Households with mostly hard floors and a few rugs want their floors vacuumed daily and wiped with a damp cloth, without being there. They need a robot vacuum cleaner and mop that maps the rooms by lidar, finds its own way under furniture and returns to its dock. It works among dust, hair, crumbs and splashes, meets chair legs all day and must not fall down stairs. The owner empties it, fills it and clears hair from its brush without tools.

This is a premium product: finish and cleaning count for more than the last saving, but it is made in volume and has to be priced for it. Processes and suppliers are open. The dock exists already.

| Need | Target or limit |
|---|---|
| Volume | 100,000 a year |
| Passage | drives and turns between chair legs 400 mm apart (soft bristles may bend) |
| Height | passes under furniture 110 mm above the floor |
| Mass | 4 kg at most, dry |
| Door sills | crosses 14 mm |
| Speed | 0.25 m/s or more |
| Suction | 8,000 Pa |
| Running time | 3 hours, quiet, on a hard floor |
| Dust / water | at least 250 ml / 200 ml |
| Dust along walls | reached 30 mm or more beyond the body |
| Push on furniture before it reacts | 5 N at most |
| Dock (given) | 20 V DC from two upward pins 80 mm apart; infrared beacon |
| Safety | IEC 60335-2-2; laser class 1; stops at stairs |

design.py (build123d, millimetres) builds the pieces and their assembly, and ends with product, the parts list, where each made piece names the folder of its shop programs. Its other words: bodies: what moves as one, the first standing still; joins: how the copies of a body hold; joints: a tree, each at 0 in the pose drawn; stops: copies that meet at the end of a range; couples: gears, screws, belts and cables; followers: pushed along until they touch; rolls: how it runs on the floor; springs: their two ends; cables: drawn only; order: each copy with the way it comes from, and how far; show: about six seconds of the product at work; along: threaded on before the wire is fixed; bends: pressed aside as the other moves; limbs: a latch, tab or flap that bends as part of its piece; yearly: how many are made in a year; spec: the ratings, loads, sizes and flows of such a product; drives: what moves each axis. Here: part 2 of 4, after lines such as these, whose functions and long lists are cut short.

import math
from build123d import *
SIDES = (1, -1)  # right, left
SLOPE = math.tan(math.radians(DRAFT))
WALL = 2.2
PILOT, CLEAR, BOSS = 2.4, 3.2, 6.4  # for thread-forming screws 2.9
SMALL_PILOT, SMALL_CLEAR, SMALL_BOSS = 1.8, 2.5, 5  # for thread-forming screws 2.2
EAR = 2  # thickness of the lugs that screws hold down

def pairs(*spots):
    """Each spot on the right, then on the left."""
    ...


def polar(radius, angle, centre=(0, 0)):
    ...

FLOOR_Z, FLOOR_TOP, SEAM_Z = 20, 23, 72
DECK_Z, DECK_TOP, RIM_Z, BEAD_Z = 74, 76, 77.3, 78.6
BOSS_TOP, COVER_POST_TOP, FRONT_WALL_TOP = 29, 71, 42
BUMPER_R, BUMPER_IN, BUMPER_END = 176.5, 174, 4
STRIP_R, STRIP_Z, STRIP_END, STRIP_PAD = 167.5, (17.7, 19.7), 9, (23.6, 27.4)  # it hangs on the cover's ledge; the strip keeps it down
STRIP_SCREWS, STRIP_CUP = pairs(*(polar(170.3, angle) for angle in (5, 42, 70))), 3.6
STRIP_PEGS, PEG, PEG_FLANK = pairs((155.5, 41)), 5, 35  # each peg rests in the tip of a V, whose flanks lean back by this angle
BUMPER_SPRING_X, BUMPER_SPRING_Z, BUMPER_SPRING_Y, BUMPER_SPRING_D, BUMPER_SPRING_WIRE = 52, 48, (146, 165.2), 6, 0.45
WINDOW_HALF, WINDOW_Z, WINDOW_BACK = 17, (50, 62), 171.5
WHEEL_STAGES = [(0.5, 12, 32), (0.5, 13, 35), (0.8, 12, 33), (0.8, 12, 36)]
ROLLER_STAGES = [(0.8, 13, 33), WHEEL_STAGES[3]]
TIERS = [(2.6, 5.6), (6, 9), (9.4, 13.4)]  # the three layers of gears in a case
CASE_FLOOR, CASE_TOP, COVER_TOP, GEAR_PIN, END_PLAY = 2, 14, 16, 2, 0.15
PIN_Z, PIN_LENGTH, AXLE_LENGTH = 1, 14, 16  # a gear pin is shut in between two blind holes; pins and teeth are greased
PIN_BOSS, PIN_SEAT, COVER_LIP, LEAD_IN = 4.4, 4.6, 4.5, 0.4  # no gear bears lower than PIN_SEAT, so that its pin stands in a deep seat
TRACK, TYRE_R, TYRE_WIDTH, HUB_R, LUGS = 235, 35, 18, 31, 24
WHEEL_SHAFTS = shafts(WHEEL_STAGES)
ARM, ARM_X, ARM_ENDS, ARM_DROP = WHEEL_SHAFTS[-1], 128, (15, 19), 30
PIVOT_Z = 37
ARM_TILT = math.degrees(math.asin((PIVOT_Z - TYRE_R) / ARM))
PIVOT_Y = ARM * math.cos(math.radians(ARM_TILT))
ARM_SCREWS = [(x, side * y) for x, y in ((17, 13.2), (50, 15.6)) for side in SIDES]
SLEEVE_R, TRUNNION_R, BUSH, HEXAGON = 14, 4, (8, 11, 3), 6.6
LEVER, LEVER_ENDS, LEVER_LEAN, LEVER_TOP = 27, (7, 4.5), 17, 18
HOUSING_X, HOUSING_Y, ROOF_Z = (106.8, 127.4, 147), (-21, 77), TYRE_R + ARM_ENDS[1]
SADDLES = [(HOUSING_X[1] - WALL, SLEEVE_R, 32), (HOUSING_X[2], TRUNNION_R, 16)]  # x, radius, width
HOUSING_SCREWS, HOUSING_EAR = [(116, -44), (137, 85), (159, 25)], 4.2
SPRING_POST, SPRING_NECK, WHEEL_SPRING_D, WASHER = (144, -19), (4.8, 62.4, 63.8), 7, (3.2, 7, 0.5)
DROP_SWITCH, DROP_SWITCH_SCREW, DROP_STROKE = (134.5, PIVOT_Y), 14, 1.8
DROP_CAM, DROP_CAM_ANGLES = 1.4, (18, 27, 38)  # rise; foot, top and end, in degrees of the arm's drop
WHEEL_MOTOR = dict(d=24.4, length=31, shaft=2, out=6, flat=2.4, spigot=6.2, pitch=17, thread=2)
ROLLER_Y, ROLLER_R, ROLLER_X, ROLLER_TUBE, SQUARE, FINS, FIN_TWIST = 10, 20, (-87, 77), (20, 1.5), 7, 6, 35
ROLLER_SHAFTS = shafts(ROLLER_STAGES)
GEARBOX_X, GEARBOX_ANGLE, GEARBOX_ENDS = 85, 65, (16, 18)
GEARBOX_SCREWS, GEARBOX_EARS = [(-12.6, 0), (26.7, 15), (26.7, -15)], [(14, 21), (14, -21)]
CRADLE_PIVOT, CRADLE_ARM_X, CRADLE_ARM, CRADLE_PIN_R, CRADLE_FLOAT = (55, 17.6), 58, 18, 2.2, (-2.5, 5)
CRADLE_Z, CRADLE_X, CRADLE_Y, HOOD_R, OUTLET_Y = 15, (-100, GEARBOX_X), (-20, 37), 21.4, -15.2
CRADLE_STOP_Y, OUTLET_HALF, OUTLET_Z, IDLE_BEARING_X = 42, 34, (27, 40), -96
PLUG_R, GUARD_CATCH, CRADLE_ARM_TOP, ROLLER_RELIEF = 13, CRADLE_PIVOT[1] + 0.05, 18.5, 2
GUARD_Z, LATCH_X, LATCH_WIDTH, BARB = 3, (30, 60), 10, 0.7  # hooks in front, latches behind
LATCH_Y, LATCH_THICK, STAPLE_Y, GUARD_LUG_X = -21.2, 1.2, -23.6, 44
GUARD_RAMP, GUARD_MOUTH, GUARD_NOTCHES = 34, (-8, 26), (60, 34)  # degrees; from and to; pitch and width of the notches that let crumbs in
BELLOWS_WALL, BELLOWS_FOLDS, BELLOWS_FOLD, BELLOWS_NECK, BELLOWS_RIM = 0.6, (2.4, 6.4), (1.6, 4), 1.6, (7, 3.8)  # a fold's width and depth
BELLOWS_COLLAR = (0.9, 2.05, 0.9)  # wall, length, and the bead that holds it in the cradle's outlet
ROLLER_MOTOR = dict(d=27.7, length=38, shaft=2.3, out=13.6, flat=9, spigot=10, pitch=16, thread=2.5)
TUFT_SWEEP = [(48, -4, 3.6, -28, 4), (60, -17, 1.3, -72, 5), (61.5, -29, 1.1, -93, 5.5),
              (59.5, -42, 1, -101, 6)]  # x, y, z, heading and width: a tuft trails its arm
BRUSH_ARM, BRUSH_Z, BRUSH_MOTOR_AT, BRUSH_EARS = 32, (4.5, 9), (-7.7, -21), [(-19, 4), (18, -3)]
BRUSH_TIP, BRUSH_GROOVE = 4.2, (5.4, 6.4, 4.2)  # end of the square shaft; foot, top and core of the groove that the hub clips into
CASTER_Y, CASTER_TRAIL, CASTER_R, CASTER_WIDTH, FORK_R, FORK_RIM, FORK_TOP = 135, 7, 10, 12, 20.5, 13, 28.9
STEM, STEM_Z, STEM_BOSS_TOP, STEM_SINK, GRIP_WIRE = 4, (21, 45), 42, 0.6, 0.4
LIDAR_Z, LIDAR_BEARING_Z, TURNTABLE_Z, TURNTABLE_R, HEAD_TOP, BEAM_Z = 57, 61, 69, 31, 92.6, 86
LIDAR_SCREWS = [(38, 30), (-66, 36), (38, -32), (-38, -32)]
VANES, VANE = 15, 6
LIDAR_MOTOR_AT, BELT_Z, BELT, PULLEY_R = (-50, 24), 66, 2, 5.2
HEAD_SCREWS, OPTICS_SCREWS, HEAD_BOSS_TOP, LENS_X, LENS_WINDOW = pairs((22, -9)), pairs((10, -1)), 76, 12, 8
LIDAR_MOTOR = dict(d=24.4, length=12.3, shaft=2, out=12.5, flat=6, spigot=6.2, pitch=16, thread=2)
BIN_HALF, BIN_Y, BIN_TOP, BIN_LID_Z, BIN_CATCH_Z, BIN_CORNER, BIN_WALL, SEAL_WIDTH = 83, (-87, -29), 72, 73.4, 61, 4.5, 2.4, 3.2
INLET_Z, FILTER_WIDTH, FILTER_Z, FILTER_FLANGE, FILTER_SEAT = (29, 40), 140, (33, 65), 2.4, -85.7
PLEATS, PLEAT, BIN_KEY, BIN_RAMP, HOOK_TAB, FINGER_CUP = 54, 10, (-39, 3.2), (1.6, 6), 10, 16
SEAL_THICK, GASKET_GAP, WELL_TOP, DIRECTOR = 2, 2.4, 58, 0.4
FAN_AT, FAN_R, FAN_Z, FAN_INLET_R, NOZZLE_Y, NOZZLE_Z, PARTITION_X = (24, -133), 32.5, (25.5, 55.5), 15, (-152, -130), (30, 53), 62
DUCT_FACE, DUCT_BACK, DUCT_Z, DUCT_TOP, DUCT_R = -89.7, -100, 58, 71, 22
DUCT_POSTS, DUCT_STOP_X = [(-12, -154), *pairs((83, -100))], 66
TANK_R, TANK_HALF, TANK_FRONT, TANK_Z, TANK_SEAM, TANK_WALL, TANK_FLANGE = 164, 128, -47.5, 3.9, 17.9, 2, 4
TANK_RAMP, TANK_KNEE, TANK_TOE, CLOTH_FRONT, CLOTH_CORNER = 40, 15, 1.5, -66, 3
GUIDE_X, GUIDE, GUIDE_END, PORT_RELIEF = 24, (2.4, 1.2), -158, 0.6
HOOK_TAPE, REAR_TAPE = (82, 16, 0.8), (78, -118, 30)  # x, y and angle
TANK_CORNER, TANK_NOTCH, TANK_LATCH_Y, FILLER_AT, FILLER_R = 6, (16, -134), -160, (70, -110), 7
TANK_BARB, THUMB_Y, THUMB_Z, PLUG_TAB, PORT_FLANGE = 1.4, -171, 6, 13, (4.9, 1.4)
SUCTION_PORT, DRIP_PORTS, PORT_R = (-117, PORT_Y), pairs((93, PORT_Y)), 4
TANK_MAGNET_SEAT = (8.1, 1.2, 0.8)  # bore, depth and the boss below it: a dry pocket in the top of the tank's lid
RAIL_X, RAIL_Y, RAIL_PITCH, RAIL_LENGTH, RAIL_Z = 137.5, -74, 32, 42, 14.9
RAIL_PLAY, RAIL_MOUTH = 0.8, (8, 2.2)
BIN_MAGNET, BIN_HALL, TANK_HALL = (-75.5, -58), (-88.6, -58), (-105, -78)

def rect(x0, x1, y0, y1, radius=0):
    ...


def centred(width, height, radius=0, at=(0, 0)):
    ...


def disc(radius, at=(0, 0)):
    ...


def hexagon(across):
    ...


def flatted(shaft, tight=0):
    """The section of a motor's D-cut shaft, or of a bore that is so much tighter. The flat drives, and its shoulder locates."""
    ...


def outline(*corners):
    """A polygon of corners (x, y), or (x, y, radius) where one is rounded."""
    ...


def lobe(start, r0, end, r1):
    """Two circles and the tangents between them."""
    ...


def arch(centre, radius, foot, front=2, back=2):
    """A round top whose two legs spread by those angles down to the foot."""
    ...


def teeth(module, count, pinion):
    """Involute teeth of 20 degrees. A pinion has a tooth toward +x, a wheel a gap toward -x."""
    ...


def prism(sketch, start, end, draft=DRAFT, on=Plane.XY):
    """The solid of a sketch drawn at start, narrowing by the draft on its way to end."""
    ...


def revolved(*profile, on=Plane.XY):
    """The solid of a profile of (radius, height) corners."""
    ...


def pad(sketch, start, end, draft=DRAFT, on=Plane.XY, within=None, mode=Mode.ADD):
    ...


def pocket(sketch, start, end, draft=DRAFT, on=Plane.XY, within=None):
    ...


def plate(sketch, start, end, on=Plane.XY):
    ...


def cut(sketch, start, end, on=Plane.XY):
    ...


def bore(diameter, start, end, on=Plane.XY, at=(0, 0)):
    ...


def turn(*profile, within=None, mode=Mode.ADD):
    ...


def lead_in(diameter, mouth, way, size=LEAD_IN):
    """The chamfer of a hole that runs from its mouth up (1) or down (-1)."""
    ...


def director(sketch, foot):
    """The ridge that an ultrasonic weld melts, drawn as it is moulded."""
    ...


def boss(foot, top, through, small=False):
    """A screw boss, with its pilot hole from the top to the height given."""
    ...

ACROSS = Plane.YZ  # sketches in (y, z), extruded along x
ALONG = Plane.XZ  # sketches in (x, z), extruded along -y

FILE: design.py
def make_bumper_strip():
    (low, high), cup = STRIP_Z, STRIP_PAD[0] - 0.06
    with BuildPart() as part:
        turn((STRIP_R, low), (BUMPER_R - 1.3, low), (BUMPER_R - 0.5, low + 0.8), (BUMPER_R - 0.5, high), (STRIP_R, high),
             within=prism(rect(-190, 190, STRIP_END, 190), 0, 30, 0))
        for x, y in STRIP_PEGS:
            plate(lobe((x, y), PEG / 2 + 1.5, (math.copysign(STRIP_R - 2, x), y + 1), 7) & disc(STRIP_R + 1), low, high)
            pad(disc(PEG / 2, (x, y)), high, FLOOR_TOP)
            pocket(disc(1.1, (x, y)), low, FLOOR_TOP - 1.5)
        # Cups reach up through the floor's edge, and hide the screw heads from a sill
        for spot in STRIP_SCREWS:
            plate(disc(STRIP_CUP, spot), low, high)
            pad(disc(STRIP_CUP, spot), high, cup, within=prism(disc(BUMPER_IN - 0.1), high, cup))
            pocket(disc(2.35, spot), low, cup - 1.6)
            bore(SMALL_CLEAR, low, cup, at=spot)
    return part.part


def make_bumper_window():
    with BuildPart() as part:
        pad(rect(-WINDOW_HALF - 2.5, WINDOW_HALF + 2.5, WINDOW_Z[0] - 2, WINDOW_Z[1] + 2, 4), -WINDOW_BACK, -180, on=ALONG,
            within=prism(disc(BUMPER_IN), 40, 70, 0))
        pad(rect(-WINDOW_HALF + 0.1, WINDOW_HALF - 0.1, WINDOW_Z[0] + 0.1, WINDOW_Z[1] - 0.1, 3), -WINDOW_BACK, -180, on=ALONG,
            within=prism(disc(BUMPER_R - 0.3), 40, 70, 0))
    return part.part


# ---------------------------------------------------------------- gears and their cases
def make_wheel_pinion():
    with BuildPart() as part:
        plate(teeth(*WHEEL_STAGES[0][:2], True), TIERS[0][0] - 0.2, TIERS[0][1] + 0.2)
        cut(flatted(WHEEL_MOTOR["shaft"], 0.02), 0, COVER_TOP)
        lead_in(WHEEL_MOTOR["shaft"], TIERS[0][0] - 0.2, 1, 0.3)
    return part.part


def make_roller_pinion():
    with BuildPart() as part:
        plate(teeth(*ROLLER_STAGES[0][:2], True), TIERS[2][0] - 0.4, TIERS[2][1] + 0.2)
        cut(flatted(ROLLER_MOTOR["shaft"], 0.02), 0, COVER_TOP)
        lead_in(ROLLER_MOTOR["shaft"], TIERS[2][0] - 0.4, 1, 0.3)
    return part.part


BUSH_Z = (CASE_FLOOR + 0.4 - BUSH[2], CASE_TOP - 0.2)  # each bush is shut in between a shoulder and the axle gear

# Where the wheel and the pinion of each cluster gear lie along its pin
CLUSTERS = [(TIERS[0], (TIERS[0][1], TIERS[1][1] + 0.2)), (TIERS[1], (TIERS[1][1], TIERS[2][1] + 0.2)), (TIERS[2], (TIERS[0][0] - 0.1, TIERS[2][0]))]
CLUSTER_SPANS = [(max(min(wheel + pinion), PIN_SEAT), max(wheel + pinion)) for wheel, pinion in CLUSTERS]


def cluster_gear(stage):
    (module, _, count), (next_module, next_count, _) = WHEEL_STAGES[stage:stage + 2]
    with BuildPart() as part:
        plate(teeth(module, count, False), *CLUSTERS[stage][0])
        plate(teeth(next_module, next_count, True), *CLUSTERS[stage][1])
        bore(GEAR_PIN + 0.12, 0, COVER_TOP)
        bore(PIN_BOSS + 0.4, 0, PIN_SEAT)
        lead_in(GEAR_PIN + 0.12, CLUSTER_SPANS[stage][0], 1, 0.3)
    return part.part


def make_first_gear():
    return cluster_gear(0)


def make_second_gear():
    return cluster_gear(1)


def make_third_gear():
    return cluster_gear(2)


def ribbed_wheel(hub):
    """The last wheel of a train: a toothed rim, a web in the middle and six ribs on each face."""
    module, _, count = WHEEL_STAGES[3]
    low, high = TIERS[0][0], TIERS[1][1]
    plate(teeth(module, count, False), low, high)
    hollows = disc(module * count / 2 - 3) - disc(hub) - [Rot(0, 0, 60 * k) * centred(40, 1.4) for k in range(3)]
    pocket(hollows, low, low + 2)
    pocket(hollows, high, high - 2)


def make_axle_gear():
    journal, end = BUSH[0] / 2 - 0.04, BUSH_Z[1] + BUSH[2] - 0.4
    with BuildPart() as part:
        ribbed_wheel(5.6)
        pad(disc(4.7), TIERS[1][1], CASE_TOP - 0.2 - END_PLAY)
        turn((0, -3), (journal, -3), (journal, end - LEAD_IN), (journal - LEAD_IN, end), (0, end))
        pad(hexagon(HEXAGON), -3, -12)
        pocket(disc(2.3), end, -2)
        bore(PILOT, -12, -3.5)
    return part.part


def make_socket_gear():
    with BuildPart() as part:
        ribbed_wheel(8.5)
        turn((0, -5), (7.1, -5), (7.47, -4.5), (7.52, -1.3), (7.52, 1.5), (8.3, 1.5), (8.4, TIERS[0][0]), (0, TIERS[0][0]))  # seat of the inner ring of a 6802
        plate(disc(2.95), TIERS[1][1], COVER_TOP)
        pocket(centred(SQUARE + 0.3, SQUARE + 0.3), -5, 1.5)
        pocket(disc(1.4), COVER_TOP, 3.5)
        pocket(disc(6.6) - disc(4), TIERS[1][1], 3.5)
    return part.part


def gear_case(plan, room, screws, pins, motor):
    """The open case of a train, with the motor's seat at its origin."""
    pad(plan, 0, CASE_TOP)
    pocket(room, CASE_TOP, CASE_FLOOR)
    with Locations(*screws):
        boss(CASE_FLOOR, CASE_TOP, CASE_FLOOR + 1, small=True)
    for x, (low, _) in pins:
        with Locations((x, 0)):
            pad(disc(PIN_BOSS / 2), CASE_FLOOR, low - END_PLAY)
            bore(GEAR_PIN - 0.02, PIN_Z, low)
            lead_in(GEAR_PIN, low - END_PLAY, -1, 0.3)
    bore(motor["spigot"] + 0.2, 0, CASE_FLOOR)
    with Locations(*((0, side * motor["pitch"] / 2) for side in SIDES)):
        bore(motor["thread"] + 0.3, 0, CASE_FLOOR)


def gear_cover(plan, room, length, screws, pins):
    """room gives the case's inside at an inset: a tapered lip at each end pilots the cover in it."""
    plate(plan, CASE_TOP, COVER_TOP)
    ends = (room(0.05) - room(1.6)) - rect(-3, length + 3, -30, 30) - [disc(SMALL_BOSS / 2 + 1.5, spot) for spot in screws]
    pad(ends, CASE_TOP, CASE_TOP - COVER_LIP, 3)
    for x, (_, high) in pins:
        with Locations((x, 0)):
            pad(disc(PIN_BOSS / 2), CASE_TOP, high + END_PLAY)
            bore(GEAR_PIN + 0.04, high, PIN_Z + PIN_LENGTH)
            lead_in(GEAR_PIN, high + END_PLAY, 1)
    with Locations(*screws):
        bore(SMALL_CLEAR, CASE_TOP, COVER_TOP)


# ---------------------------------------------------------------- wheel modules
ARM_PINS = list(zip(WHEEL_SHAFTS[1:4], CLUSTER_SPANS))


def arm_plan(inset=0):
    return lobe((0, 0), ARM_ENDS[0] - inset, (ARM, 0), ARM_ENDS[1] - inset)


def make_arm_case():
    with BuildPart() as part:
        gear_case(arm_plan(), arm_plan(2), ARM_SCREWS, ARM_PINS, WHEEL_MOTOR)
        plate(disc(SLEEVE_R) - disc(WHEEL_MOTOR["d"] / 2 + 0.1), -3, 0)
        # The cam trips the drop switch some 8 mm before the wheel hangs free; the right and the left arm use one lobe each
        foot, top, end = (90 + ARM_TILT + angle for angle in DROP_CAM_ANGLES)
        low, high = ARM_ENDS[0], ARM_ENDS[0] + DROP_CAM
        for side in SIDES:
            corners = ((low - 1, foot - 6), (high + 0.1, top), (high + 0.1, end), (low - 1, end + 6))
            pad(outline(*(polar(radius, side * angle) for radius, angle in corners)), 0, CASE_TOP - 3)
        with Locations((ARM, 0)):
            # Seat of the bush, and the collar that keeps hair from it
            pad(disc(8.2), 0, -6)
            pocket(disc(6.6), -6, -1.6)
            bore(BUSH[1] - 0.08, BUSH_Z[0], CASE_FLOOR)
            lead_in(BUSH[1] - 0.08, CASE_FLOOR, -1, 0.3)
            bore(BUSH[0] + 0.8, -2, BUSH_Z[0])
    return part.part


def arm_cover(side):
    eye = polar(LEVER, -side * (90 + LEVER_LEAN))
    with BuildPart() as part:
        gear_cover(arm_plan(), lambda inset: arm_plan(2 + inset), ARM, ARM_SCREWS, ARM_PINS)
        pad(lobe((0, 0), LEVER_ENDS[0], eye, LEVER_ENDS[1]), CASE_TOP, LEVER_TOP)
        bore(3.2, CASE_TOP, LEVER_TOP, at=eye)
        plate(disc(6), LEVER_TOP, LEVER_TOP + 0.6)
        plate(disc(TRUNNION_R), LEVER_TOP, LEVER_TOP + 3.5)
        # A tube keeps the pinion on its shaft
        keeper = TIERS[0][1] + 0.7
        pad(disc(3.5), CASE_TOP, keeper)
        pocket(disc(2.2), keeper, LEVER_TOP + 1.8)
        with Locations((ARM, 0)):
            plate(disc(7.5), COVER_TOP, LEVER_TOP)
            bore(BUSH[1] - 0.08, CASE_TOP, BUSH_Z[1] + BUSH[2])
            lead_in(BUSH[1] - 0.08, CASE_TOP, 1, 0.3)
    return part.part


def make_right_arm_cover():
    return arm_cover(1)


def make_left_arm_cover():
    return arm_cover(-1)


def hub_body():
    """The hub before it is hollowed. The tyre is moulded over it, and keyed by its rib."""
    half = TYRE_WIDTH / 2
    return revolved((0, -half), (HUB_R - 0.1, -half), (HUB_R, -1.2), (HUB_R + 0.8, -1), (HUB_R + 0.8, 1), (HUB_R, 1.2), (HUB_R - 0.1, half), (0, half))


def make_wheel_hub():
    half = TYRE_WIDTH / 2
    with BuildPart() as part:
        add(hub_body())
        pocket(disc(HUB_R - 2), half, 2 - half)
        pad(disc(6.1), 2 - half, 7.5)
        with PolarLocations(0, 6):
            pad(rect(5, HUB_R - 1.5, -0.7, 0.7), 2 - half, 2)
        pocket(hexagon(HEXAGON + 0.05), 7.5, -1.5)
        pocket(disc(3.5), -half, -4)
        bore(CLEAR, -4, -1.5)
    return part.part


def make_tyre():
    half, pitch = TYRE_WIDTH / 2, 360 / LUGS
    lug = (disc(TYRE_R) - disc(TYRE_R - 2)) & outline((0, 0), polar(40, -0.3 * pitch), polar(40, 0.3 * pitch))
    with BuildPart() as part:
        plate(disc(TYRE_R - 1.6), -half, half)
        add(hub_body(), mode=Mode.SUBTRACT)
        for side in SIDES:
            with PolarLocations(0, LUGS, side * pitch / 4):
                plate(lug, 0, side * half)
    return part.part


def saddle_notch(radius, width):
    """The notch in a housing's wall: the chassis' saddle fills its foot, and its round top is the upper half of the bearing."""
    lean = (PIVOT_Z - FLOOR_TOP) * SLOPE
    return disc(radius + 0.15, (PIVOT_Y, PIVOT_Z)) + outline(*((PIVOT_Y + y, z) for y,
        z in ((-width / 2, FLOOR_TOP), (width / 2, FLOOR_TOP), (width / 2 - lean, PIVOT_Z), (lean - width / 2, PIVOT_Z))))


def make_right_wheel_housing():
    inner, middle, outer = HOUSING_X
    roof = ROOF_Z + WALL
    # The spring lever meets the rear end of its slot when the wheel has dropped
    edge = math.radians(ARM_DROP + ARM_TILT - LEVER_LEAN) - math.asin((LEVER_ENDS[0] - LEVER_ENDS[1]) / LEVER)
    stop = PIVOT_Y - (roof - PIVOT_Z) * math.tan(edge) - LEVER_ENDS[0] / math.cos(edge)
    with BuildPart() as part:
        pad(arch((0, TYRE_R), TYRE_R + 3.7, FLOOR_TOP, front=15), 100, 135, 0, ACROSS,
            within=prism(rect(inner - WALL, middle + 3.1, -60, 60), FLOOR_TOP, DECK_TOP))
        pad(rect(middle - WALL, outer + WALL, HOUSING_Y[0] - WALL, HOUSING_Y[1] + WALL, 2.5), FLOOR_TOP, roof)
        for (x, y), root in zip(HOUSING_SCREWS, ((116, -36), (137, 76), (146, 25))):
            pad(lobe((x, y), HOUSING_EAR, root, 5), FLOOR_TOP, FLOOR_TOP + 3)
        pocket(arch((0, TYRE_R), TYRE_R + 1.7, FLOOR_TOP, front=15), 100, 135, 0, ACROSS, within=prism(rect(inner, middle + 1, -60, 60), FLOOR_TOP, DECK_TOP))
        pocket(rect(middle, outer, *HOUSING_Y), FLOOR_TOP, ROOF_Z)
        for x, radius, width in SADDLES:
            cut(saddle_notch(radius, width), x - 1, x + WALL + 1, ACROSS)
        with Locations(*HOUSING_SCREWS):
            boss(FLOOR_TOP + 3, BOSS_TOP + 1, FLOOR_TOP)
        cut(rect(ARM_X + CASE_TOP - 0.8, ARM_X + LEVER_TOP + 0.5, stop, PIVOT_Y + 13), ROOF_Z, roof)
        with Locations(SPRING_POST):
            plate(rect(-0.8, 0.8, 0, 40) + rect(-16, 0, -0.8, 0.8), roof, roof + 2.6)
            # The spring's hook lies round the neck, under a washer
            neck, shoulder, top = SPRING_NECK
            pad(disc(BOSS / 2), roof, shoulder)
            plate(disc(neck / 2), shoulder, top)
            pocket(disc(PILOT / 2 + 0.04), top, ROOF_Z)
        with Locations(DROP_SWITCH):
            bore(4, ROOF_Z, roof)
            with Locations((0, -DROP_SWITCH_SCREW)):
                boss(roof, roof + 5, ROOF_Z, small=True)
    return part.part


def make_left_wheel_housing():
    with BuildPart() as part:
        add(make_right_wheel_housing())
        mirror(about=Plane.YZ, mode=Mode.REPLACE)
    return part.part


def arm_place(side):
    """An arm's own x runs from the pivot to the axle, and its z outward."""
    return Plane((side * ARM_X, PIVOT_Y, PIVOT_Z), x_dir=(0, -PIVOT_Y, TYRE_R - PIVOT_Z), z_dir=(side, 0, 0)).location


def spring_ends(side):
    """Where a wheel spring leaves its post, and where it meets the lever."""
    y, z = polar(LEVER, 90 - LEVER_LEAN + ARM_TILT, (PIVOT_Y, PIVOT_Z))
    return (side * SPRING_POST[0], SPRING_POST[1] + WASHER[1] / 2 + 0.1, z), (side * SPRING_POST[0], y - LEVER_ENDS[1] - 1.4, z)


def coil_spring(outer, wire, length):
    with BuildPart() as part:
        plate(disc(outer / 2) - disc(outer / 2 - wire), 0, length)
    return part.part


WHEEL_SPRING_WIRE, WHEEL_SPRING_LENGTH = 1, round(math.dist(*spring_ends(1)), 1)
BUMPER_SPRING_LENGTH = round(BUMPER_SPRING_Y[1] - BUMPER_SPRING_Y[0], 1)


def make_wheel_spring():
    return coil_spring(WHEEL_SPRING_D, WHEEL_SPRING_WIRE, WHEEL_SPRING_LENGTH)


def make_bumper_spring():
    return coil_spring(BUMPER_SPRING_D, BUMPER_SPRING_WIRE, BUMPER_SPRING_LENGTH)


# ---------------------------------------------------------------- roller module
ROLLER_AXIS = (ROLLER_Y, ROLLER_R)
ROLLER_MOTOR_AT = polar(ROLLER_SHAFTS[-1], GEARBOX_ANGLE, ROLLER_AXIS)
GEARBOX = Plane((GEARBOX_X, *ROLLER_MOTOR_AT), x_dir=(0, *polar(-1, GEARBOX_ANGLE)), z_dir=(1, 0, 0)).location
GEARBOX_PINS = [(ROLLER_SHAFTS[1], CLUSTER_SPANS[2])]
GEARBOX_PILOTS = [tuple((GEARBOX * Pos(*ear)).position)[1:] for ear in GEARBOX_EARS]


def gearbox_plan(inset=0):
    plan = lobe((0, 0), GEARBOX_ENDS[0] - inset, (ROLLER_SHAFTS[-1], 0), GEARBOX_ENDS[1] - inset)
    return plan if inset else plan + [disc(3.3, spot) for spot in GEARBOX_SCREWS[1:]]


def make_gearbox_case():
    with BuildPart() as part:
        for x, y in GEARBOX_EARS:
            plate(lobe((x, y), 3.2, (x, y / 2), 4.5), 0, EAR)
            bore(SMALL_CLEAR, 0, EAR, at=(x, y))
        gear_case(gearbox_plan(), gearbox_plan(1.9), GEARBOX_SCREWS, GEARBOX_PINS, ROLLER_MOTOR)
        with Locations((ROLLER_SHAFTS[-1], 0)):
            pad(disc(14), 0, -5)
            bore(24.06, -3.5, CASE_FLOOR)  # bonded seat of a 6802
            lead_in(24.06, CASE_FLOOR, -1)
            bore(21, -5, -3.5)
    return part.part


def make_gearbox_cover():
    with BuildPart() as part:
        gear_cover(gearbox_plan(), lambda inset: gearbox_plan(1.9 + inset), ROLLER_SHAFTS[-1], GEARBOX_SCREWS, GEARBOX_PINS)
        with Locations((ROLLER_SHAFTS[-1], 0)):
            pad(disc(4.8), CASE_TOP, TIERS[1][1] + END_PLAY)
            bore(6.1, TIERS[1][1], COVER_TOP)
            lead_in(6.1, TIERS[1][1] + END_PLAY, 1)
    return part.part


def round_outlet(grow):
    return centred(2 * (OUTLET_HALF + grow), OUTLET_Z[1] - OUTLET_Z[0] + 2 * grow, 3 + grow)


def outlet_window():
    return Pos(0, sum(OUTLET_Z) / 2) * round_outlet(BELLOWS_COLLAR[0] - 0.1)


def make_cradle():
    top = CRADLE_PIVOT[1]
    stop = FLOOR_Z - (CRADLE_PIVOT[0] - CRADLE_STOP_Y) * math.tan(math.radians(CRADLE_FLOAT[1]))
    between = lambda x0, x1, foot: prism(rect(x0, x1, -40, 60), foot, 60)
    with BuildPart() as part:
        plate(rect(*CRADLE_X, *CRADLE_Y), CRADLE_Z, top)
        # Hood, outlet box, housing of the idle bearing, and the plate that carries the gearbox
        pad(arch(ROLLER_AXIS, HOOD_R + 2, top), -100, 100, 0, ACROSS, within=between(ROLLER_X[0] - 6.4, GEARBOX_X - 1, top))
        pad(rect(-OUTLET_HALF - 4.5, OUTLET_HALF + 4.5, OUTLET_Y, ROLLER_Y), top, OUTLET_Z[1] + 4.2)
        pad(arch(ROLLER_AXIS, 8.7, top), -100, 100, 0, ACROSS, within=between(IDLE_BEARING_X - 3.4, ROLLER_X[0], top))
        pad(outline((-16, top), (43, top), (42.7, 37, 3), (22, 37), (6, 46), (5, 55, 3), (-3, 55, 3), (-15.7, 30)), 70, GEARBOX_X, 0, ACROSS,
            within=between(GEARBOX_X - 4.4, 100, top))
        pocket(arch(ROLLER_AXIS, HOOD_R, CRADLE_Z), -100, 100, 0, ACROSS, within=between(ROLLER_X[0] - 3.1, GEARBOX_X - 3.4, CRADLE_Z))
        pocket(rect(-OUTLET_HALF - 2.5, OUTLET_HALF + 2.5, OUTLET_Y + 2, ROLLER_Y - 2), CRADLE_Z, OUTLET_Z[1] + 2.2)
        pocket(arch(ROLLER_AXIS, 6.5, CRADLE_Z), -100, 100, 0, ACROSS, within=between(IDLE_BEARING_X - 0.3, ROLLER_X[0], CRADLE_Z))  # seat of a 686
        # The walls at the idle end lean out below, so that the roller tilts out of its socket without touching them
        for radius, x, start in ((HOOD_R, ROLLER_X[0] - 2.9, ROLLER_R + PLUG_R - 2), (6.5, IDLE_BEARING_X - 0.1, ROLLER_R + 6.5)):
            relief = outline((x, start), (x - ROLLER_RELIEF * (start - CRADLE_Z) / 15, CRADLE_Z), (x + 1, CRADLE_Z), (x + 1, start))
            pocket(arch(ROLLER_AXIS, radius, CRADLE_Z), -100, 100, 0, ACROSS, within=prism(relief, -60, 60, 0, ALONG))
        cut(arch(ROLLER_AXIS, 14.15, CRADLE_Z), GEARBOX_X - 6, GEARBOX_X, ACROSS)
        for spot in GEARBOX_PILOTS:
            bore(SMALL_PILOT, GEARBOX_X - 4.5, GEARBOX_X, ACROSS, spot)
        cut(outlet_window(), -OUTLET_Y + 1, -OUTLET_Y - 2.6, ALONG)
        # Staples for the guard's latches
        with Locations(*pairs((LATCH_X[1], 0))):
            plate(rect(-LATCH_WIDTH / 2 - 3, LATCH_WIDTH / 2 + 3, STAPLE_Y, CRADLE_Y[0] + 1, 1), CRADLE_Z, top)
            cut(rect(-LATCH_WIDTH / 2 - 0.3, LATCH_WIDTH / 2 + 0.3, LATCH_Y - 0.1, LATCH_Y + LATCH_THICK + BARB + 0.8), CRADLE_Z, top)
        # Arms with their trunnions and upper stops
        with Locations(*pairs((CRADLE_ARM_X, 0))):
            plate(rect(-CRADLE_ARM / 2, CRADLE_ARM / 2, CRADLE_Y[1] - 1, CRADLE_PIVOT[0]), CRADLE_Z, top)
            plate(rect(-CRADLE_ARM / 2, CRADLE_ARM / 2, ROLLER_Y + HOOD_R + 1, CRADLE_PIVOT[0]), top, CRADLE_ARM_TOP)
            plate(disc(CRADLE_PIN_R, CRADLE_PIVOT), -CRADLE_ARM / 2 - 4, CRADLE_ARM / 2 + 4, ACROSS)
            plate(rect(-6, 6, CRADLE_STOP_Y, CRADLE_STOP_Y + 3), top, stop)
    return part.part


def under_guard(lift=0):
    """All that lies below the ramp of the guard's front, or below a plane so much higher."""
    foot, far = GUARD_MOUTH[1], 80
    rise = lambda y: GUARD_Z + lift + (y - foot) * math.tan(math.radians(GUARD_RAMP))
    return prism(outline((foot - 10, rise(foot - 10)), (far, rise(foot - 10)), (far, rise(far))), -150, 150, 0, ACROSS)


def hook_window():
    return rect(-LATCH_WIDTH / 2, LATCH_WIDTH / 2, CRADLE_Y[1] - 2.05, CRADLE_Y[1] + 0.27)


def guard_room(inset):
    x0, x1, y0, y1 = CRADLE_X[0], CRADLE_X[1] - 0.4, CRADLE_Y[0] + 2, CRADLE_Y[1] - 2
    return rect(x0 + inset, x1 - inset, y0 + inset, y1 - inset, 3 - 0.9 * inset)


def make_roller_guard():
    """It hooks over the cradle's front edge and swings shut. Its barbs are square: a fingertip presses each rear latch forward, with 10 N, to free it."""
    floor, catch, front, half = GUARD_Z + 2, GUARD_CATCH, CRADLE_Y[1], LATCH_WIDTH / 2
    pitch, notch = GUARD_NOTCHES
    with BuildPart() as part:
        pad(guard_room(0), GUARD_Z, CRADLE_Z)
        chamfer(part.edges().group_by(Axis.Z)[0], 1)
        with Locations(*pairs((LATCH_X[0], 0))):
            pad(rect(-half - 2.5, half + 2.5, front - 3.5, front + 2.2), GUARD_Z, CRADLE_Z - 1)
            pocket(hook_window(), GUARD_Z + 5, CRADLE_Z)
            hook = outline((front + 0.2, CRADLE_Z - 1), (front + 2.05, CRADLE_Z - 1), (front + 1.9, catch + 2), (front + 0.4, catch + 2), (front - BARB, catch + 0.6),
                           (front - BARB, catch), (front + 0.15, catch))
            pad(hook, -10, 10, 0, ACROSS, within=prism(rect(-half, half, 0, 60), CRADLE_Z - 1, FLOOR_TOP))
        add(under_guard(), mode=Mode.SUBTRACT)
        add(prism(guard_room(2), CRADLE_Z, floor) - under_guard(2.4), mode=Mode.SUBTRACT)
        mouth = rect(ROLLER_X[0] - 2.5, ROLLER_X[1] + 2.5, *GUARD_MOUTH, 2) + [rect(k * pitch - notch / 2, k * pitch + notch / 2, 20, front - 4.4, 2) for k in (-1, 0, 1)]
        cut(mouth, GUARD_Z, CRADLE_Z)
        bore(28.4, GEARBOX_X - 6, GEARBOX_X, ACROSS, ROLLER_AXIS)
        # Lower half of the idle bearing's seat
        pad(centred(3.6, 12.6, at=(IDLE_BEARING_X + 2.5, ROLLER_Y)), floor, CRADLE_Z + 1.3)
        bore(13, IDLE_BEARING_X, IDLE_BEARING_X + 5, ACROSS, ROLLER_AXIS)
        with Locations(*pairs((LATCH_X[1], 0))):
            plate(rect(-half, half, LATCH_Y + 0.1, CRADLE_Y[0] + 3.5), GUARD_Z, floor)
            latch = outline((LATCH_Y + 0.1, floor), (LATCH_Y + LATCH_THICK + 0.2, floor), (LATCH_Y + LATCH_THICK, catch + 2.6), (LATCH_Y + 0.4, catch + 2.6),
                            (LATCH_Y - BARB - 0.1, catch + 0.4), (LATCH_Y - BARB - 0.1, catch), (LATCH_Y - 0.05, catch))
            pad(latch, -10, 10, 0, ACROSS, within=prism(rect(-half, half, -40, 0), floor, FLOOR_TOP))
        # Lugs behind the cradle's edge keep the barbs engaged
        with Locations(*pairs((GUARD_LUG_X, 0))):
            edge = CRADLE_Y[0] - 0.1
            lug = outline((edge + 3, GUARD_Z), (edge - 2, GUARD_Z), (edge - 1.8, catch - 0.4), (edge - 0.7, catch - 0.4), (edge, CRADLE_Z + 1), (edge + 0.02, CRADLE_Z),
                          (edge + 3, CRADLE_Z))
            pad(lug, -2, 2, 0, ACROSS, within=prism(rect(-1, 1, -40, 0), GUARD_Z, FLOOR_Z))
    return part.part


LIP_SECTION, LIP_LENGTH = [(-8, 0), (0, 0), (3.4, -2.2), (2.9, -2.8), (-0.4, -1), (-8, -1)], 164


def make_guard_lip():
    with BuildPart() as part:
        plate(outline(*LIP_SECTION), -LIP_LENGTH / 2, LIP_LENGTH / 2, ACROSS)
    return part.part


BELLOWS_LENGTH, BELLOWS_FLANGE, BELLOWS_FACE, BELLOWS_BEAD = OUTLET_Y - BIN_Y[1] + 0.4, 0.8, 2.9, 0.5


def bellows_body(wall):
    width, depth = BELLOWS_FOLD
    folds = [corner for z in BELLOWS_FOLDS for corner in ((z - wall, 0), (z - wall + 0.2, depth), (z + width + wall - 0.2, depth), (z + width + wall, 0))]
    return Solid.make_loft([Plane.XY.offset(z) * round_outlet(grow + wall).wire() for z, grow in ((0, 0), *folds, (BELLOWS_LENGTH, 0))], ruled=True)


def make_bellows():
    """Its own z runs from the cradle to the bin. In 40 Shore A the folds shear with 0.3 N/mm, so that the cradle's own weight takes it through its float."""
    back, (wide, high), (wall, collar, bead) = BELLOWS_LENGTH - BELLOWS_FACE, BELLOWS_RIM, BELLOWS_COLLAR
    with BuildPart() as part:
        add(bellows_body(BELLOWS_WALL))
        # The collar is buttoned into the cradle's outlet, between a flange and a bead
        plate(round_outlet(2.6), 0, BELLOWS_FLANGE)
        plate(round_outlet(wall) - round_outlet(0), -collar, 0)
        add(prism(round_outlet(wall + bead), -collar, -collar - 1, 45) - prism(round_outlet(0), 0, -collar - 1, 0))
        # The neck is held all round, like a grommet; a bead on the bevelled flange seals on the bin
        plate(round_outlet(BELLOWS_NECK), back - 1.7, back)
        pad(centred(2 * (OUTLET_HALF + wide), OUTLET_Z[1] - OUTLET_Z[0] + 2 * high, 4), back, BELLOWS_LENGTH, 20)
        pad(round_outlet(2.3) - round_outlet(0.3), BELLOWS_LENGTH, BELLOWS_LENGTH + BELLOWS_BEAD, 58)
        add(bellows_body(0), mode=Mode.SUBTRACT)
    return part.part


ROLLER_LENGTH = ROLLER_X[1] - ROLLER_X[0]


def make_roller_tube():
    with BuildPart() as part:
        plate(disc(ROLLER_TUBE[0] / 2) - disc(ROLLER_TUBE[0] / 2 - ROLLER_TUBE[1]), -ROLLER_LENGTH / 2, ROLLER_LENGTH / 2)
    return part.part

def make_roller_sleeve():
    seat, half = ROLLER_TUBE[0] / 2, ROLLER_LENGTH / 2
    fin = rect(seat + 0.8, ROLLER_R - 0.1, -0.7, 0.7).face()
    with BuildPart() as part:
        plate(disc(seat + 1.6) - disc(seat), -half, half)
        for side in SIDES:
            helix = Solid.extrude_linear_with_rotation(fin, (0, 0, 0), (0, 0, side * half), side * FIN_TWIST)
            with PolarLocations(0, FINS):
                add(helix)
    return part.part


def roller_plug():
    """Flange and hollow spigot, which is cemented into the tube."""
    seat = ROLLER_TUBE[0] / 2 - ROLLER_TUBE[1] - 0.02
    plate(disc(PLUG_R), 0, 2)
    pad(disc(seat) - disc(seat - 1.8), 0, -8)


def make_drive_plug():
    with BuildPart() as part:
        roller_plug()
        # The square's tip is tapered, so that the roller tilts out of its socket
        plate(centred(SQUARE, SQUARE, 0.6), 2, 5)
        loft([Plane.XY.offset(z) * centred(width, width, 0.6) for z, width in ((5, SQUARE), (9.3, SQUARE - 1.7))])
        pocket(disc(1.6), 0, 7.4)
    return part.part


def make_idle_plug():
    with BuildPart() as part:
        roller_plug()
        turn((0, 2), (4, 2), (3.95, 4), (2.97, 4), (2.97, 8.5), (2.6, 9), (0, 9))  # bonded seat of the inner ring of a 686
        pocket(disc(1.4), 0, 7.4)
    return part.part


FELT = (26, 18, 1)


def make_felt_ring():
    with BuildPart() as part:
        plate(disc(FELT[0] / 2) - disc(FELT[1] / 2), 0, FELT[2])
    return part.part


# ---------------------------------------------------------------- side brush and caster
TUFT_Z, TUFT_ROOT, TUFT_D, TUFT_HOLE = 6.6, 8, 2.44, 2.5


def make_brush_hub():
    low, high = BRUSH_Z
    with BuildPart() as part:
        turn((0, low - 1.5), (7.5, low - 1.5), (10, TUFT_Z), (9.9, high), (0, high))
        with PolarLocations(0, 3):
            plate(disc(2.2, (0, TUFT_Z)), 5, BRUSH_ARM, ACROSS)
            bore(TUFT_HOLE, BRUSH_ARM - TUFT_ROOT, BRUSH_ARM, ACROSS, (0, TUFT_Z))
        # A ridge in the square socket snaps into the shaft's groove; the hub is pulled off by hand
        foot, top, core = BRUSH_GROOVE
        pocket(centred(5.16, 5.16), high, BRUSH_TIP - 0.2)
        pad(centred(8, 8) - centred(core + 0.2, core + 0.2), foot + 0.1, top - 0.1, 20)
        bore(2, low - 1.5, high)
    return part.part


def make_tuft():
    with BuildPart() as part:
        plate(disc(TUFT_D / 2, (0, TUFT_Z)), BRUSH_ARM - TUFT_ROOT, BRUSH_ARM + 1, ACROSS)
        root = ACROSS.offset(BRUSH_ARM + 0.5) * centred(3, 2.6, 0.6, (0, TUFT_Z))
        loft([root, *(Pos(x, y, z) * Rot(0, 0, heading) * (ACROSS * centred(width, 1.7, 0.6)) for x, y, z, heading, width in TUFT_SWEEP)])
    return part.part


CHEEK = (CASTER_WIDTH / 2 + 0.3, CASTER_WIDTH / 2 + 2.3)


def make_caster_fork():
    ceiling, rim = STEM_Z[0] + STEM_HEAD[1], FORK_RIM
    with BuildPart() as part:
        turn((FORK_R - 1.8, rim), (FORK_R, rim), (FORK_R - 0.3, ceiling + 2, 7), (4.1, ceiling + 2), (4, FORK_TOP), (0, FORK_TOP), (0, ceiling),
             (FORK_R - 2.1, ceiling, 5.2))
        cheek = lobe((-CASTER_TRAIL, CASTER_R), 3.5, (-CASTER_TRAIL + 2, ceiling + 4), 11)
        room = revolved((0, 0), (FORK_R - 1, 0), (FORK_R - 1.2, ceiling + 1, 6), (0, ceiling + 1))
        for side in SIDES:
            pad(cheek, -20, 20, 0, ACROSS, within=prism(rect(side * (CHEEK[0] - 0.1), side * (CHEEK[1] + 0.1), -30, 30), ceiling + 1, 0) & room)
        bore(GEAR_PIN, -CHEEK[1] - 1, CHEEK[1] + 1, ACROSS, (-CASTER_TRAIL, CASTER_R))
        bore(STEM - 0.05, ceiling, FORK_TOP)
    return part.part


def make_caster_roller():
    half = CASTER_WIDTH / 2
    with BuildPart() as part:
        turn((1.07, -half), (3, -half), (3.1, -1), (CASTER_R - 2.6, -1), (CASTER_R - 2.4, -half), (CASTER_R - 0.7, -half), (CASTER_R, -1.2), (CASTER_R, 1.2),
             (CASTER_R - 0.7, half), (CASTER_R - 2.4, half), (CASTER_R - 2.6, 1), (3.1, 1), (3, half), (1.07, half))
    return part.part


STEM_HEAD, STEM_GROOVE = (7, 1.2), (3.2, STEM_BOSS_TOP - 0.5, 0.55)  # groove for a grip ring


def make_caster_stem():
    low, high = STEM_Z
    with BuildPart() as part:
        turn((0, low), (STEM_HEAD[0] / 2, low, 0.3), (STEM_HEAD[0] / 2, low + STEM_HEAD[1]), (STEM / 2, low + STEM_HEAD[1]), (STEM / 2, high - 0.4),
             (STEM / 2 - 0.4, high), (0, high))
        cut(disc(STEM) - disc(STEM_GROOVE[0] / 2), STEM_GROOVE[1], STEM_GROOVE[1] + STEM_GROOVE[2])
    return part.part


# ---------------------------------------------------------------- lidar
def make_lidar_base():
    top = LIDAR_Z + 2
    with BuildPart() as part:
        plate(disc(35.5) + [lobe((0, 0), 12, spot, 4.5) for spot in LIDAR_SCREWS] + lobe((0, 0), 20, LIDAR_MOTOR_AT, 13.5), LIDAR_Z, top)
        # Spigot on which the inner ring of a 6805 is bonded; the fixed coil lies in it
        turn((10.4, top), (14.1, top), (14, LIDAR_BEARING_Z), (12.48, LIDAR_BEARING_Z), (12.42, LIDAR_BEARING_Z + 6.4), (12.1, LIDAR_BEARING_Z + 6.9),
             (10.55, LIDAR_BEARING_Z + 6.9))
        bore(6, LIDAR_Z, top)
        with Locations(*LIDAR_SCREWS):
            bore(CLEAR, LIDAR_Z, top)
        with Locations(LIDAR_MOTOR_AT):
            bore(LIDAR_MOTOR["spigot"] + 0.2, LIDAR_Z, top)
            with Locations(*((0, side * LIDAR_MOTOR["pitch"] / 2) for side in SIDES)):
                bore(LIDAR_MOTOR["thread"] + 0.3, LIDAR_Z, top)
    return part.part


def make_turntable():
    top, flange = TURNTABLE_Z + 2, BELT_Z - 3
    with BuildPart() as part:
        # Deck, bonded seat for the outer ring of a 6805, and the rim that the belt runs on
        turn((0, TURNTABLE_Z), (17.1, TURNTABLE_Z), (17.2, LIDAR_BEARING_Z + 7), (18.52, LIDAR_BEARING_Z + 7), (18.6, LIDAR_BEARING_Z + 0.5),
             (18.9, LIDAR_BEARING_Z), (20.6, LIDAR_BEARING_Z), (20.7, TURNTABLE_Z), (TURNTABLE_R - 2, TURNTABLE_Z), (TURNTABLE_R - 1.9, flange),
             (TURNTABLE_R + 2, flange), (TURNTABLE_R + 2, flange + 1.4), (TURNTABLE_R + 0.02, flange + 1.8),
             (TURNTABLE_R - 0.06, top), (0, top))
        # Vanes that pass the speed gate; the one that stands in it when the beam points ahead is half as wide, and marks zero
        for k in range(VANES):
            vane = (disc(TURNTABLE_R - 0.3) - disc(TURNTABLE_R - 1.7)) & rect(-VANE / 2, VANE / 2 if k else 0, 0, 40)
            plate(Rot(0, 0, 360 * k / VANES) * vane, flange - 2.4, flange)
        with Locations(*HEAD_SCREWS, *OPTICS_SCREWS):
            boss(top, HEAD_BOSS_TOP, TURNTABLE_Z + 1, small=True)
        bore(5, TURNTABLE_Z, top)
    return part.part


def make_lidar_hood():
    skirt = BELT_Z + 1.6
    with BuildPart() as part:
        turn((TURNTABLE_R + 0.15, skirt), (TURNTABLE_R + 2, skirt), (TURNTABLE_R + 1.7, HEAD_TOP, 2.5), (0, HEAD_TOP), (0, HEAD_TOP - 1.8),
             (TURNTABLE_R - 0.1, HEAD_TOP - 1.8, 0.8))
        with Locations(*HEAD_SCREWS):
            pad(disc(4.2), HEAD_TOP - 1.8, HEAD_BOSS_TOP)
            pocket(disc(2.7), HEAD_TOP, HEAD_BOSS_TOP + 1.6)
            bore(SMALL_CLEAR, HEAD_BOSS_TOP, HEAD_TOP)
        for side in SIDES:
            bore(LENS_WINDOW, -22, -40, ALONG, (side * LENS_X, BEAM_Z))
    return part.part


def make_lidar_pulley():
    with BuildPart() as part:
        turn((0, -3), (PULLEY_R + 1.8, -3), (PULLEY_R + 1.8, -1.7), (PULLEY_R, -0.7), (PULLEY_R, 0.7), (PULLEY_R + 1.8, 1.7), (PULLEY_R + 1.8, 3), (0, 3))
        cut(flatted(LIDAR_MOTOR["shaft"], 0.02), -3, 3)
    return part.part


# ---------------------------------------------------------------- bin and air path
def bin_plan(inset=0):
    return rect(-BIN_HALF + inset, BIN_HALF - inset, BIN_Y[0] + inset, BIN_Y[1] - inset, BIN_CORNER - inset)


def filter_window(grow=0):
    return rect(-FILTER_WIDTH / 2 - grow, FILTER_WIDTH / 2 + grow, FILTER_Z[0] - grow, FILTER_Z[1] + grow, max(2 + grow, 0.5))


def inlet_window():
    return rect(-OUTLET_HALF, OUTLET_HALF, *INLET_Z, 3)


BIN_MIDDLE, HOOK_WIDTH, LEDGE = sum(BIN_Y) / 2, 16, 1.2


def make_bin():
    with BuildPart() as part:
        pad(bin_plan(), BIN_TOP, FLOOR_TOP)
        chamfer(part.edges().group_by(Axis.Z)[0], 1)
        pad(centred(2 * (BIN_HALF + LEDGE), HOOK_WIDTH + 4, at=(0, BIN_MIDDLE)), BIN_TOP, BIN_CATCH_Z)
        # A key at one end lets it into the well one way only, and a ramp leads it past the duct's gasket
        pad(rect(BIN_HALF - 2, BIN_HALF + 2.4, BIN_KEY[0] - BIN_KEY[1] / 2, BIN_KEY[0] + BIN_KEY[1] / 2), BIN_TOP, FLOOR_TOP + 1)
        heel = BIN_Y[0] + (BIN_TOP - FLOOR_TOP) * SLOPE
        ramp = lambda y, z: outline((y + BIN_RAMP[0], z), (y - BIN_RAMP[0], z + 2 * BIN_RAMP[1]), (y - BIN_RAMP[0], z))
        cut(ramp(heel, FLOOR_TOP), -BIN_HALF, BIN_HALF, ACROSS)
        add(prism(bin_plan(BIN_WALL), BIN_TOP, FLOOR_TOP + 2) - prism(ramp(heel + BIN_WALL - 0.4, FLOOR_TOP + 1), -BIN_HALF, BIN_HALF, 0, ACROSS), mode=Mode.SUBTRACT)
        cut(inlet_window(), -BIN_Y[1] - 1, -BIN_Y[1] + 4, ALONG)
        cut(filter_window(), -BIN_Y[0] + 1, -BIN_Y[0] - 4, ALONG)
        cut(filter_window(FILTER_FLANGE + 0.2), -BIN_Y[0] + 1, -FILTER_SEAT, ALONG)  # the duct's gasket holds the filter's flange in this seat
    return part.part


def hook_places():
    """Each hook of the bin's lid, at the face of its ledge, with its own y outward."""
    return [Location((side * (BIN_HALF + LEDGE), BIN_MIDDLE, 0), (0, 0, -side * 90)) for side in SIDES]


def hook_slice():
    return prism(centred(HOOK_WIDTH, 20), BIN_LID_Z, BIN_CATCH_Z - HOOK_TAB - 1)


def make_bin_lid():
    top, catch = BIN_LID_Z + 2, BIN_CATCH_Z - 0.05
    with BuildPart() as part:
        plate(rect(-BIN_HALF, BIN_HALF, BIN_Y[0] - 1.7, BIN_Y[1] + 1.7, 4), BIN_LID_Z, top)
        for y, way in zip(BIN_Y, (-1, 1)):
            plate(rect(-60, 60, y + way * 0.2, y + way * 1.7), BIN_LID_Z - 2.8, BIN_LID_Z)
        # Two ribs keep the seal squeezed from hook to hook; the bin is lifted by the finger cups between them
        with Locations(*((0, BIN_MIDDLE + side * 12) for side in SIDES)):
            pad(centred(2 * BIN_HALF - 10, 1.5), BIN_LID_Z, BIN_LID_Z - 12)
        with Locations(*pairs((20, BIN_MIDDLE))):
            pad(centred(24, 24), BIN_LID_Z, top - FINGER_CUP - 1.8)
            pocket(centred(20.4, 21, 2), top, top - FINGER_CUP)
        with Locations(*hook_places()):
            plate(rect(-HOOK_WIDTH / 2 - 3, HOOK_WIDTH / 2 + 3, -3, 1.8), BIN_LID_Z, top)
            cut(rect(-HOOK_WIDTH / 2, HOOK_WIDTH / 2, -1.1, 0.1), BIN_LID_Z, top)
            # Each hook runs on into a tab, which a fingertip lifts
            hook = outline((0.1, BIN_LID_Z), (1.8, BIN_LID_Z), (1.95, catch - 2.6), (4.3, catch - HOOK_TAB), (2.8, catch - HOOK_TAB), (0.4, catch - 2.6),
                           (-BARB, catch - 0.4), (-BARB, catch), (0.25, catch))
            pad(hook, -10, 10, 0, ACROSS, within=hook_slice())
    return part.part


def make_bin_seal():
    with BuildPart() as part:
        plate(bin_plan() - bin_plan(SEAL_WIDTH), 0, SEAL_THICK)
    return part.part


FLAP = (2 * OUTLET_HALF + 6, 20, 0.5)


def make_bin_flap():
    with BuildPart() as part:
        plate(centred(*FLAP[:2], 2), 0, FLAP[2])
    return part.part


def duct_plan(inset=0):
    """Plenum behind the filter, and the channel that leads over the fan."""
    half = FILTER_WIDTH / 2 + 6 - inset
    plenum = rect(-half, half, DUCT_BACK + inset, DUCT_FACE - inset)
    return plenum, plenum + disc(DUCT_R - inset, FAN_AT) + rect(FAN_AT[0] - DUCT_R + inset, FAN_AT[0] + DUCT_R - inset, FAN_AT[1], DUCT_BACK + 4)


GASKET = (FILTER_WIDTH, FILTER_Z[1] - FILTER_Z[0], 5, 3.5)  # window, rim and thickness


def gasket_y(z):
    """The gasket's seat on the duct leans as the bin's wall does."""
    return BIN_Y[0] - GASKET_GAP + (BIN_TOP - z) * SLOPE


def gasket_seat():
    half = FILTER_WIDTH / 2 + GASKET[2]
    return rect(-half, half, FILTER_Z[0] - GASKET[2], DUCT_TOP)


def make_duct():
    with BuildPart() as part:
        pad(duct_plan()[0], DUCT_TOP, FILTER_Z[0] - 5.5)
        pad(duct_plan()[1], DUCT_TOP, DUCT_Z)
        pad(gasket_seat(), 1 - DUCT_FACE, -BIN_Y[0], 0, ALONG, within=prism(rect(-100, 100, DUCT_BACK, gasket_y(FLOOR_TOP)), FLOOR_TOP, DECK_Z))
        for spot, root in zip(DUCT_POSTS, ((FAN_AT[0] - 15, FAN_AT[1] - 9), *pairs((FILTER_WIDTH / 2 + 2, (DUCT_FACE + DUCT_BACK) / 2)))):
            plate(lobe(spot, 4.2, root, 5), DUCT_TOP - EAR, DUCT_TOP)
            bore(CLEAR, DUCT_TOP - EAR, DUCT_TOP, at=spot)
        pocket(duct_plan(1.8)[0], DUCT_TOP, FILTER_Z[0] - 3.5)
        pocket(duct_plan(1.8)[1], DUCT_TOP, DUCT_Z + 2)
        bore(2 * FAN_INLET_R, DUCT_Z, DUCT_Z + 2, at=FAN_AT)
        cut(filter_window(), -BIN_Y[0], -DUCT_FACE + 3, ALONG)
        director(duct_plan(0.5)[1] - duct_plan(1.3)[1], DUCT_TOP)
    return part.part


def make_duct_lid():
    seam = DUCT_TOP + DIRECTOR
    with BuildPart() as part:
        plate(duct_plan()[1], seam, seam + 1.8)
        plate(duct_plan(1.9)[1] - duct_plan(3.1)[1], seam - 1.5, seam)
    return part.part


def make_duct_gasket():
    width, height, rim, thick = GASKET
    with BuildPart() as part:
        plate(centred(width + 2 * rim, height + 2 * rim, 3) - centred(width, height, 2), 0, thick)
    return part.part


FAN_MOUNT = (2 * DUCT_R - 1, 2 * FAN_INLET_R, 3.5)


def make_fan_mount():
    with BuildPart() as part:
        plate(disc(FAN_MOUNT[0] / 2) - disc(FAN_MOUNT[1] / 2), 0, FAN_MOUNT[2])
    return part.part


LINER, LINER_THICK = [(67, -110, 2), (67, -155, 2), (96, -140, 2), (116, -119, 2)], 6


def make_exhaust_liner():
    with BuildPart() as part:
        plate(outline(*LINER), 0, LINER_THICK)
    return part.part


BATTERY_PAD = (80, 24, 3)


def make_battery_pad():
    with BuildPart() as part:
        plate(centred(*BATTERY_PAD[:2], 2), 0, BATTERY_PAD[2])
    return part.part


# ---------------------------------------------------------------- mop
def tank_plan(inset=0, flange=0):
    half = TANK_HALF - inset + flange
    return (disc(TANK_R - inset) & rect(-half, half, -190, TANK_FRONT - inset, TANK_CORNER - inset)) - rect(-TANK_NOTCH[0] - inset, TANK_NOTCH[0] + inset, -190,
        TANK_NOTCH[1] + inset, 2 + inset)


def behind_ramp(inset, foot):
    """All that lies behind the ramp of the tank's front, or so far inside it, down to a foot."""
    slope = math.tan(math.radians(TANK_RAMP))
    front = lambda z: TANK_FRONT - inset / math.sin(math.radians(TANK_RAMP)) + (z - TANK_KNEE) / slope
    return outline((front(FLOOR_TOP), FLOOR_TOP), (front(foot), foot), (-190, foot), (-190, FLOOR_TOP))


def make_tank():
    floor, rim = TANK_Z + TANK_WALL, TANK_SEAM - DIRECTOR
    with BuildPart() as part:
        # The ramp lifts the rear over a sill, and ends in a toe that shields the cloth's edge
        pad(behind_ramp(0, TANK_TOE) - rect(-200, CLOTH_FRONT + 0.4, 0, TANK_Z), -TANK_R, TANK_R, 0, ACROSS, within=prism(tank_plan(), rim, TANK_TOE))
        pocket(behind_ramp(TANK_WALL, floor), -TANK_R, TANK_R, 0, ACROSS, within=prism(tank_plan(TANK_WALL), rim, floor))
        director(tank_plan(0.6) - tank_plan(1.4), rim)
        # Baffles that carry the lid, and the shafts through which water drips onto the cloth
        with Locations(*pairs((18, -98), (52, -98))):
            pad(centred(1.3, 56), floor, rim)
        with Locations(*DRIP_PORTS):
            pad(disc(3), floor, rim)
            director(disc(2.4) - disc(1.6), rim)
            pocket(disc(1.3), TANK_Z, rim)
    return part.part


TANK_MAGNET_Z = TANK_SEAM + TANK_WALL - TANK_MAGNET_SEAT[1]


def thumb_slice():
    return prism(rect(-10, 10, THUMB_Y - 2, TANK_LATCH_Y), TANK_SEAM, THUMB_Z - 1)


def make_tank_lid():
    top = TANK_SEAM + TANK_WALL
    with BuildPart() as part:
        plate(tank_plan(flange=TANK_FLANGE), TANK_SEAM, top)
        plate(tank_plan(TANK_WALL + 0.1) - tank_plan(TANK_WALL + 1.3), TANK_SEAM - 1.8, TANK_SEAM)
        # Two long ribs run in the chassis' floor and keep the tank from jamming askew
        half = GUIDE[0] / 2
        with Locations(*pairs((GUIDE_X, 0))):
            plate(outline((-half, GUIDE_END), (half, GUIDE_END), (half, TANK_FRONT - 6), (0.4, TANK_FRONT - 1), (-0.4, TANK_FRONT - 1), (-half, TANK_FRONT - 6)),
                  top, top + GUIDE[1])
        # The ports' lips pass freely in channels, and ride up to seal in the last 7 mm
        for x, y in (SUCTION_PORT, *DRIP_PORTS):
            cut(outline((y + 4, top), (y + 7, top - PORT_RELIEF), (TANK_FRONT, top - PORT_RELIEF), (TANK_FRONT, top)), x - 4.5, x + 4.5, ACROSS)
        # Stops behind the rails
        with Locations(*pairs((TANK_HALF + TANK_FLANGE, RAIL_Y - RAIL_LENGTH / 2 - 2.1))):
            plate(centred(8, 4), TANK_SEAM, top)
        # Latch: a tongue whose barb springs up into the chassis' floor; a thumb frees it with 5 N on the ledge, which stops on the cloth
        plate(rect(-10, 10, TANK_LATCH_Y - 4, TANK_NOTCH[1] + 1), TANK_SEAM, top)
        plate(outline((TANK_LATCH_Y, top), (TANK_LATCH_Y + 5, top), (TANK_LATCH_Y + 0.8, FLOOR_Z + TANK_BARB), (TANK_LATCH_Y, FLOOR_Z + TANK_BARB)), -6, 6,
              ACROSS)
        back = TANK_LATCH_Y - 4
        ledge = outline((back + 2, TANK_SEAM), (back + 1.8, THUMB_Z), (THUMB_Y, THUMB_Z), (THUMB_Y, THUMB_Z + 1.8), (back - 0.2, THUMB_Z + 1.8),
                        (back, TANK_SEAM))
        pad(ledge, -12, 12, 0, ACROSS, within=thumb_slice())
        with Locations(SUCTION_PORT):
            pad(disc(2.4), TANK_SEAM, TANK_Z + TANK_WALL + 0.8)
        with Locations(SUCTION_PORT, *DRIP_PORTS):
            bore(2, TANK_Z, top)
        seat, depth, boss_height = TANK_MAGNET_SEAT
        with Locations(TANK_HALL):
            plate(disc(seat / 2 + 1.6), TANK_SEAM - boss_height, TANK_SEAM)
            bore(seat, top - depth, top)
        with Locations(FILLER_AT):
            plate(lobe((0, 0), FILLER_R + 4.6, (PLUG_TAB + 4, 0), 5.6), TANK_SEAM - 2.5, TANK_SEAM)
            cut(lobe((0, 0), FILLER_R + 3, (PLUG_TAB + 4, 0), 4), top - 1.6, top)
            bore(2 * FILLER_R, TANK_Z, top)
    return part.part


def make_tank_plug():
    with BuildPart() as part:
        plate(lobe((0, 0), FILLER_R + 2.6, (PLUG_TAB, 0), 3), 0, 1.4)
        turn((FILLER_R + 0.25, 0), (FILLER_R + 0.25, -3), (FILLER_R - 0.5, -4), (FILLER_R - 1.6, -4), (FILLER_R - 1.7, 0))
        bore(0.8, 0, 1.4)  # lets air in as the pump draws, and is too fine to drip
    return part.part


HOSE_Z = 25


def make_water_port():
    with BuildPart() as part:
        # A grommet: its thin lip presses on the tank, and a hose of 4 mm is bonded into its socket
        flange, neck = PORT_FLANGE[0], FLOOR_Z + PORT_FLANGE[1]
        turn((1, HOSE_Z), (1, FLOOR_Z + 0.6), (2.3, FLOOR_Z + 0.6), (2.7, FLOOR_Z - 0.5), (3.2, FLOOR_Z - 0.5), (3.4, FLOOR_Z + 0.4), (flange, FLOOR_Z + 0.4),
             (flange, neck), (PORT_R + 0.1, neck), (PORT_R + 0.1, FLOOR_TOP),
             (PORT_R + 1.6, FLOOR_TOP), (PORT_R + 1.6, FLOOR_TOP + 1.4), (3.3, FLOOR_TOP + 1.4), (3.2, HOSE_Z + 5), (2.08, HOSE_Z + 5), (2.02, HOSE_Z))
    return part.part


def make_tank_rail():
    edge, end, shelf = TANK_HALF + TANK_FLANGE + RAIL_PLAY - RAIL_X, RAIL_LENGTH / 2, TANK_SEAM - 0.05
    with BuildPart() as part:
        pad(rect(edge, 4.2, -end, end, 1), RAIL_Z, FLOOR_Z)
        # The shelf's ends slope, and lift a tank that is offered too low
        run, drop = RAIL_MOUTH
        side = [(end - 1, RAIL_Z), (end - 1, shelf - drop), (end - 1 - run, shelf)]
        plate(outline(*side, *((-y, z) for y, z in side[::-1])), edge - TANK_FLANGE, edge + 1, ACROSS)
        with Locations(*((0, way * RAIL_PITCH / 2) for way in SIDES)):
            bore(6, RAIL_Z, FLOOR_Z - 2.6)
            bore(CLEAR, RAIL_Z, FLOOR_Z)
    return part.part


CLOTH_THICK, CLOTH_PRESSED = 5, 3  # free, and as the floor presses its pile; it is drawn free, into tapes and tank


def cloth_plan():
    return disc(TANK_R) & rect(-TANK_HALF, TANK_HALF, -190, CLOTH_FRONT, CLOTH_CORNER)


def tape_places():
    """Three tapes hold the cloth's leading edge from side to side, and two its rear."""
    (length, width, thick), (x, y, angle) = HOOK_TAPE, REAR_TAPE
    return [*(Pos(k * (length + 1), CLOTH_FRONT - width / 2, TANK_Z - thick) for k in (-1, 0, 1)),
            *(Pos(side * x, y, TANK_Z - thick) * Rot(0, 0, side * angle) for side in SIDES)]


def make_mop_cloth():
    with BuildPart() as part:
        plate(cloth_plan(), 0, CLOTH_THICK)
    return part.part
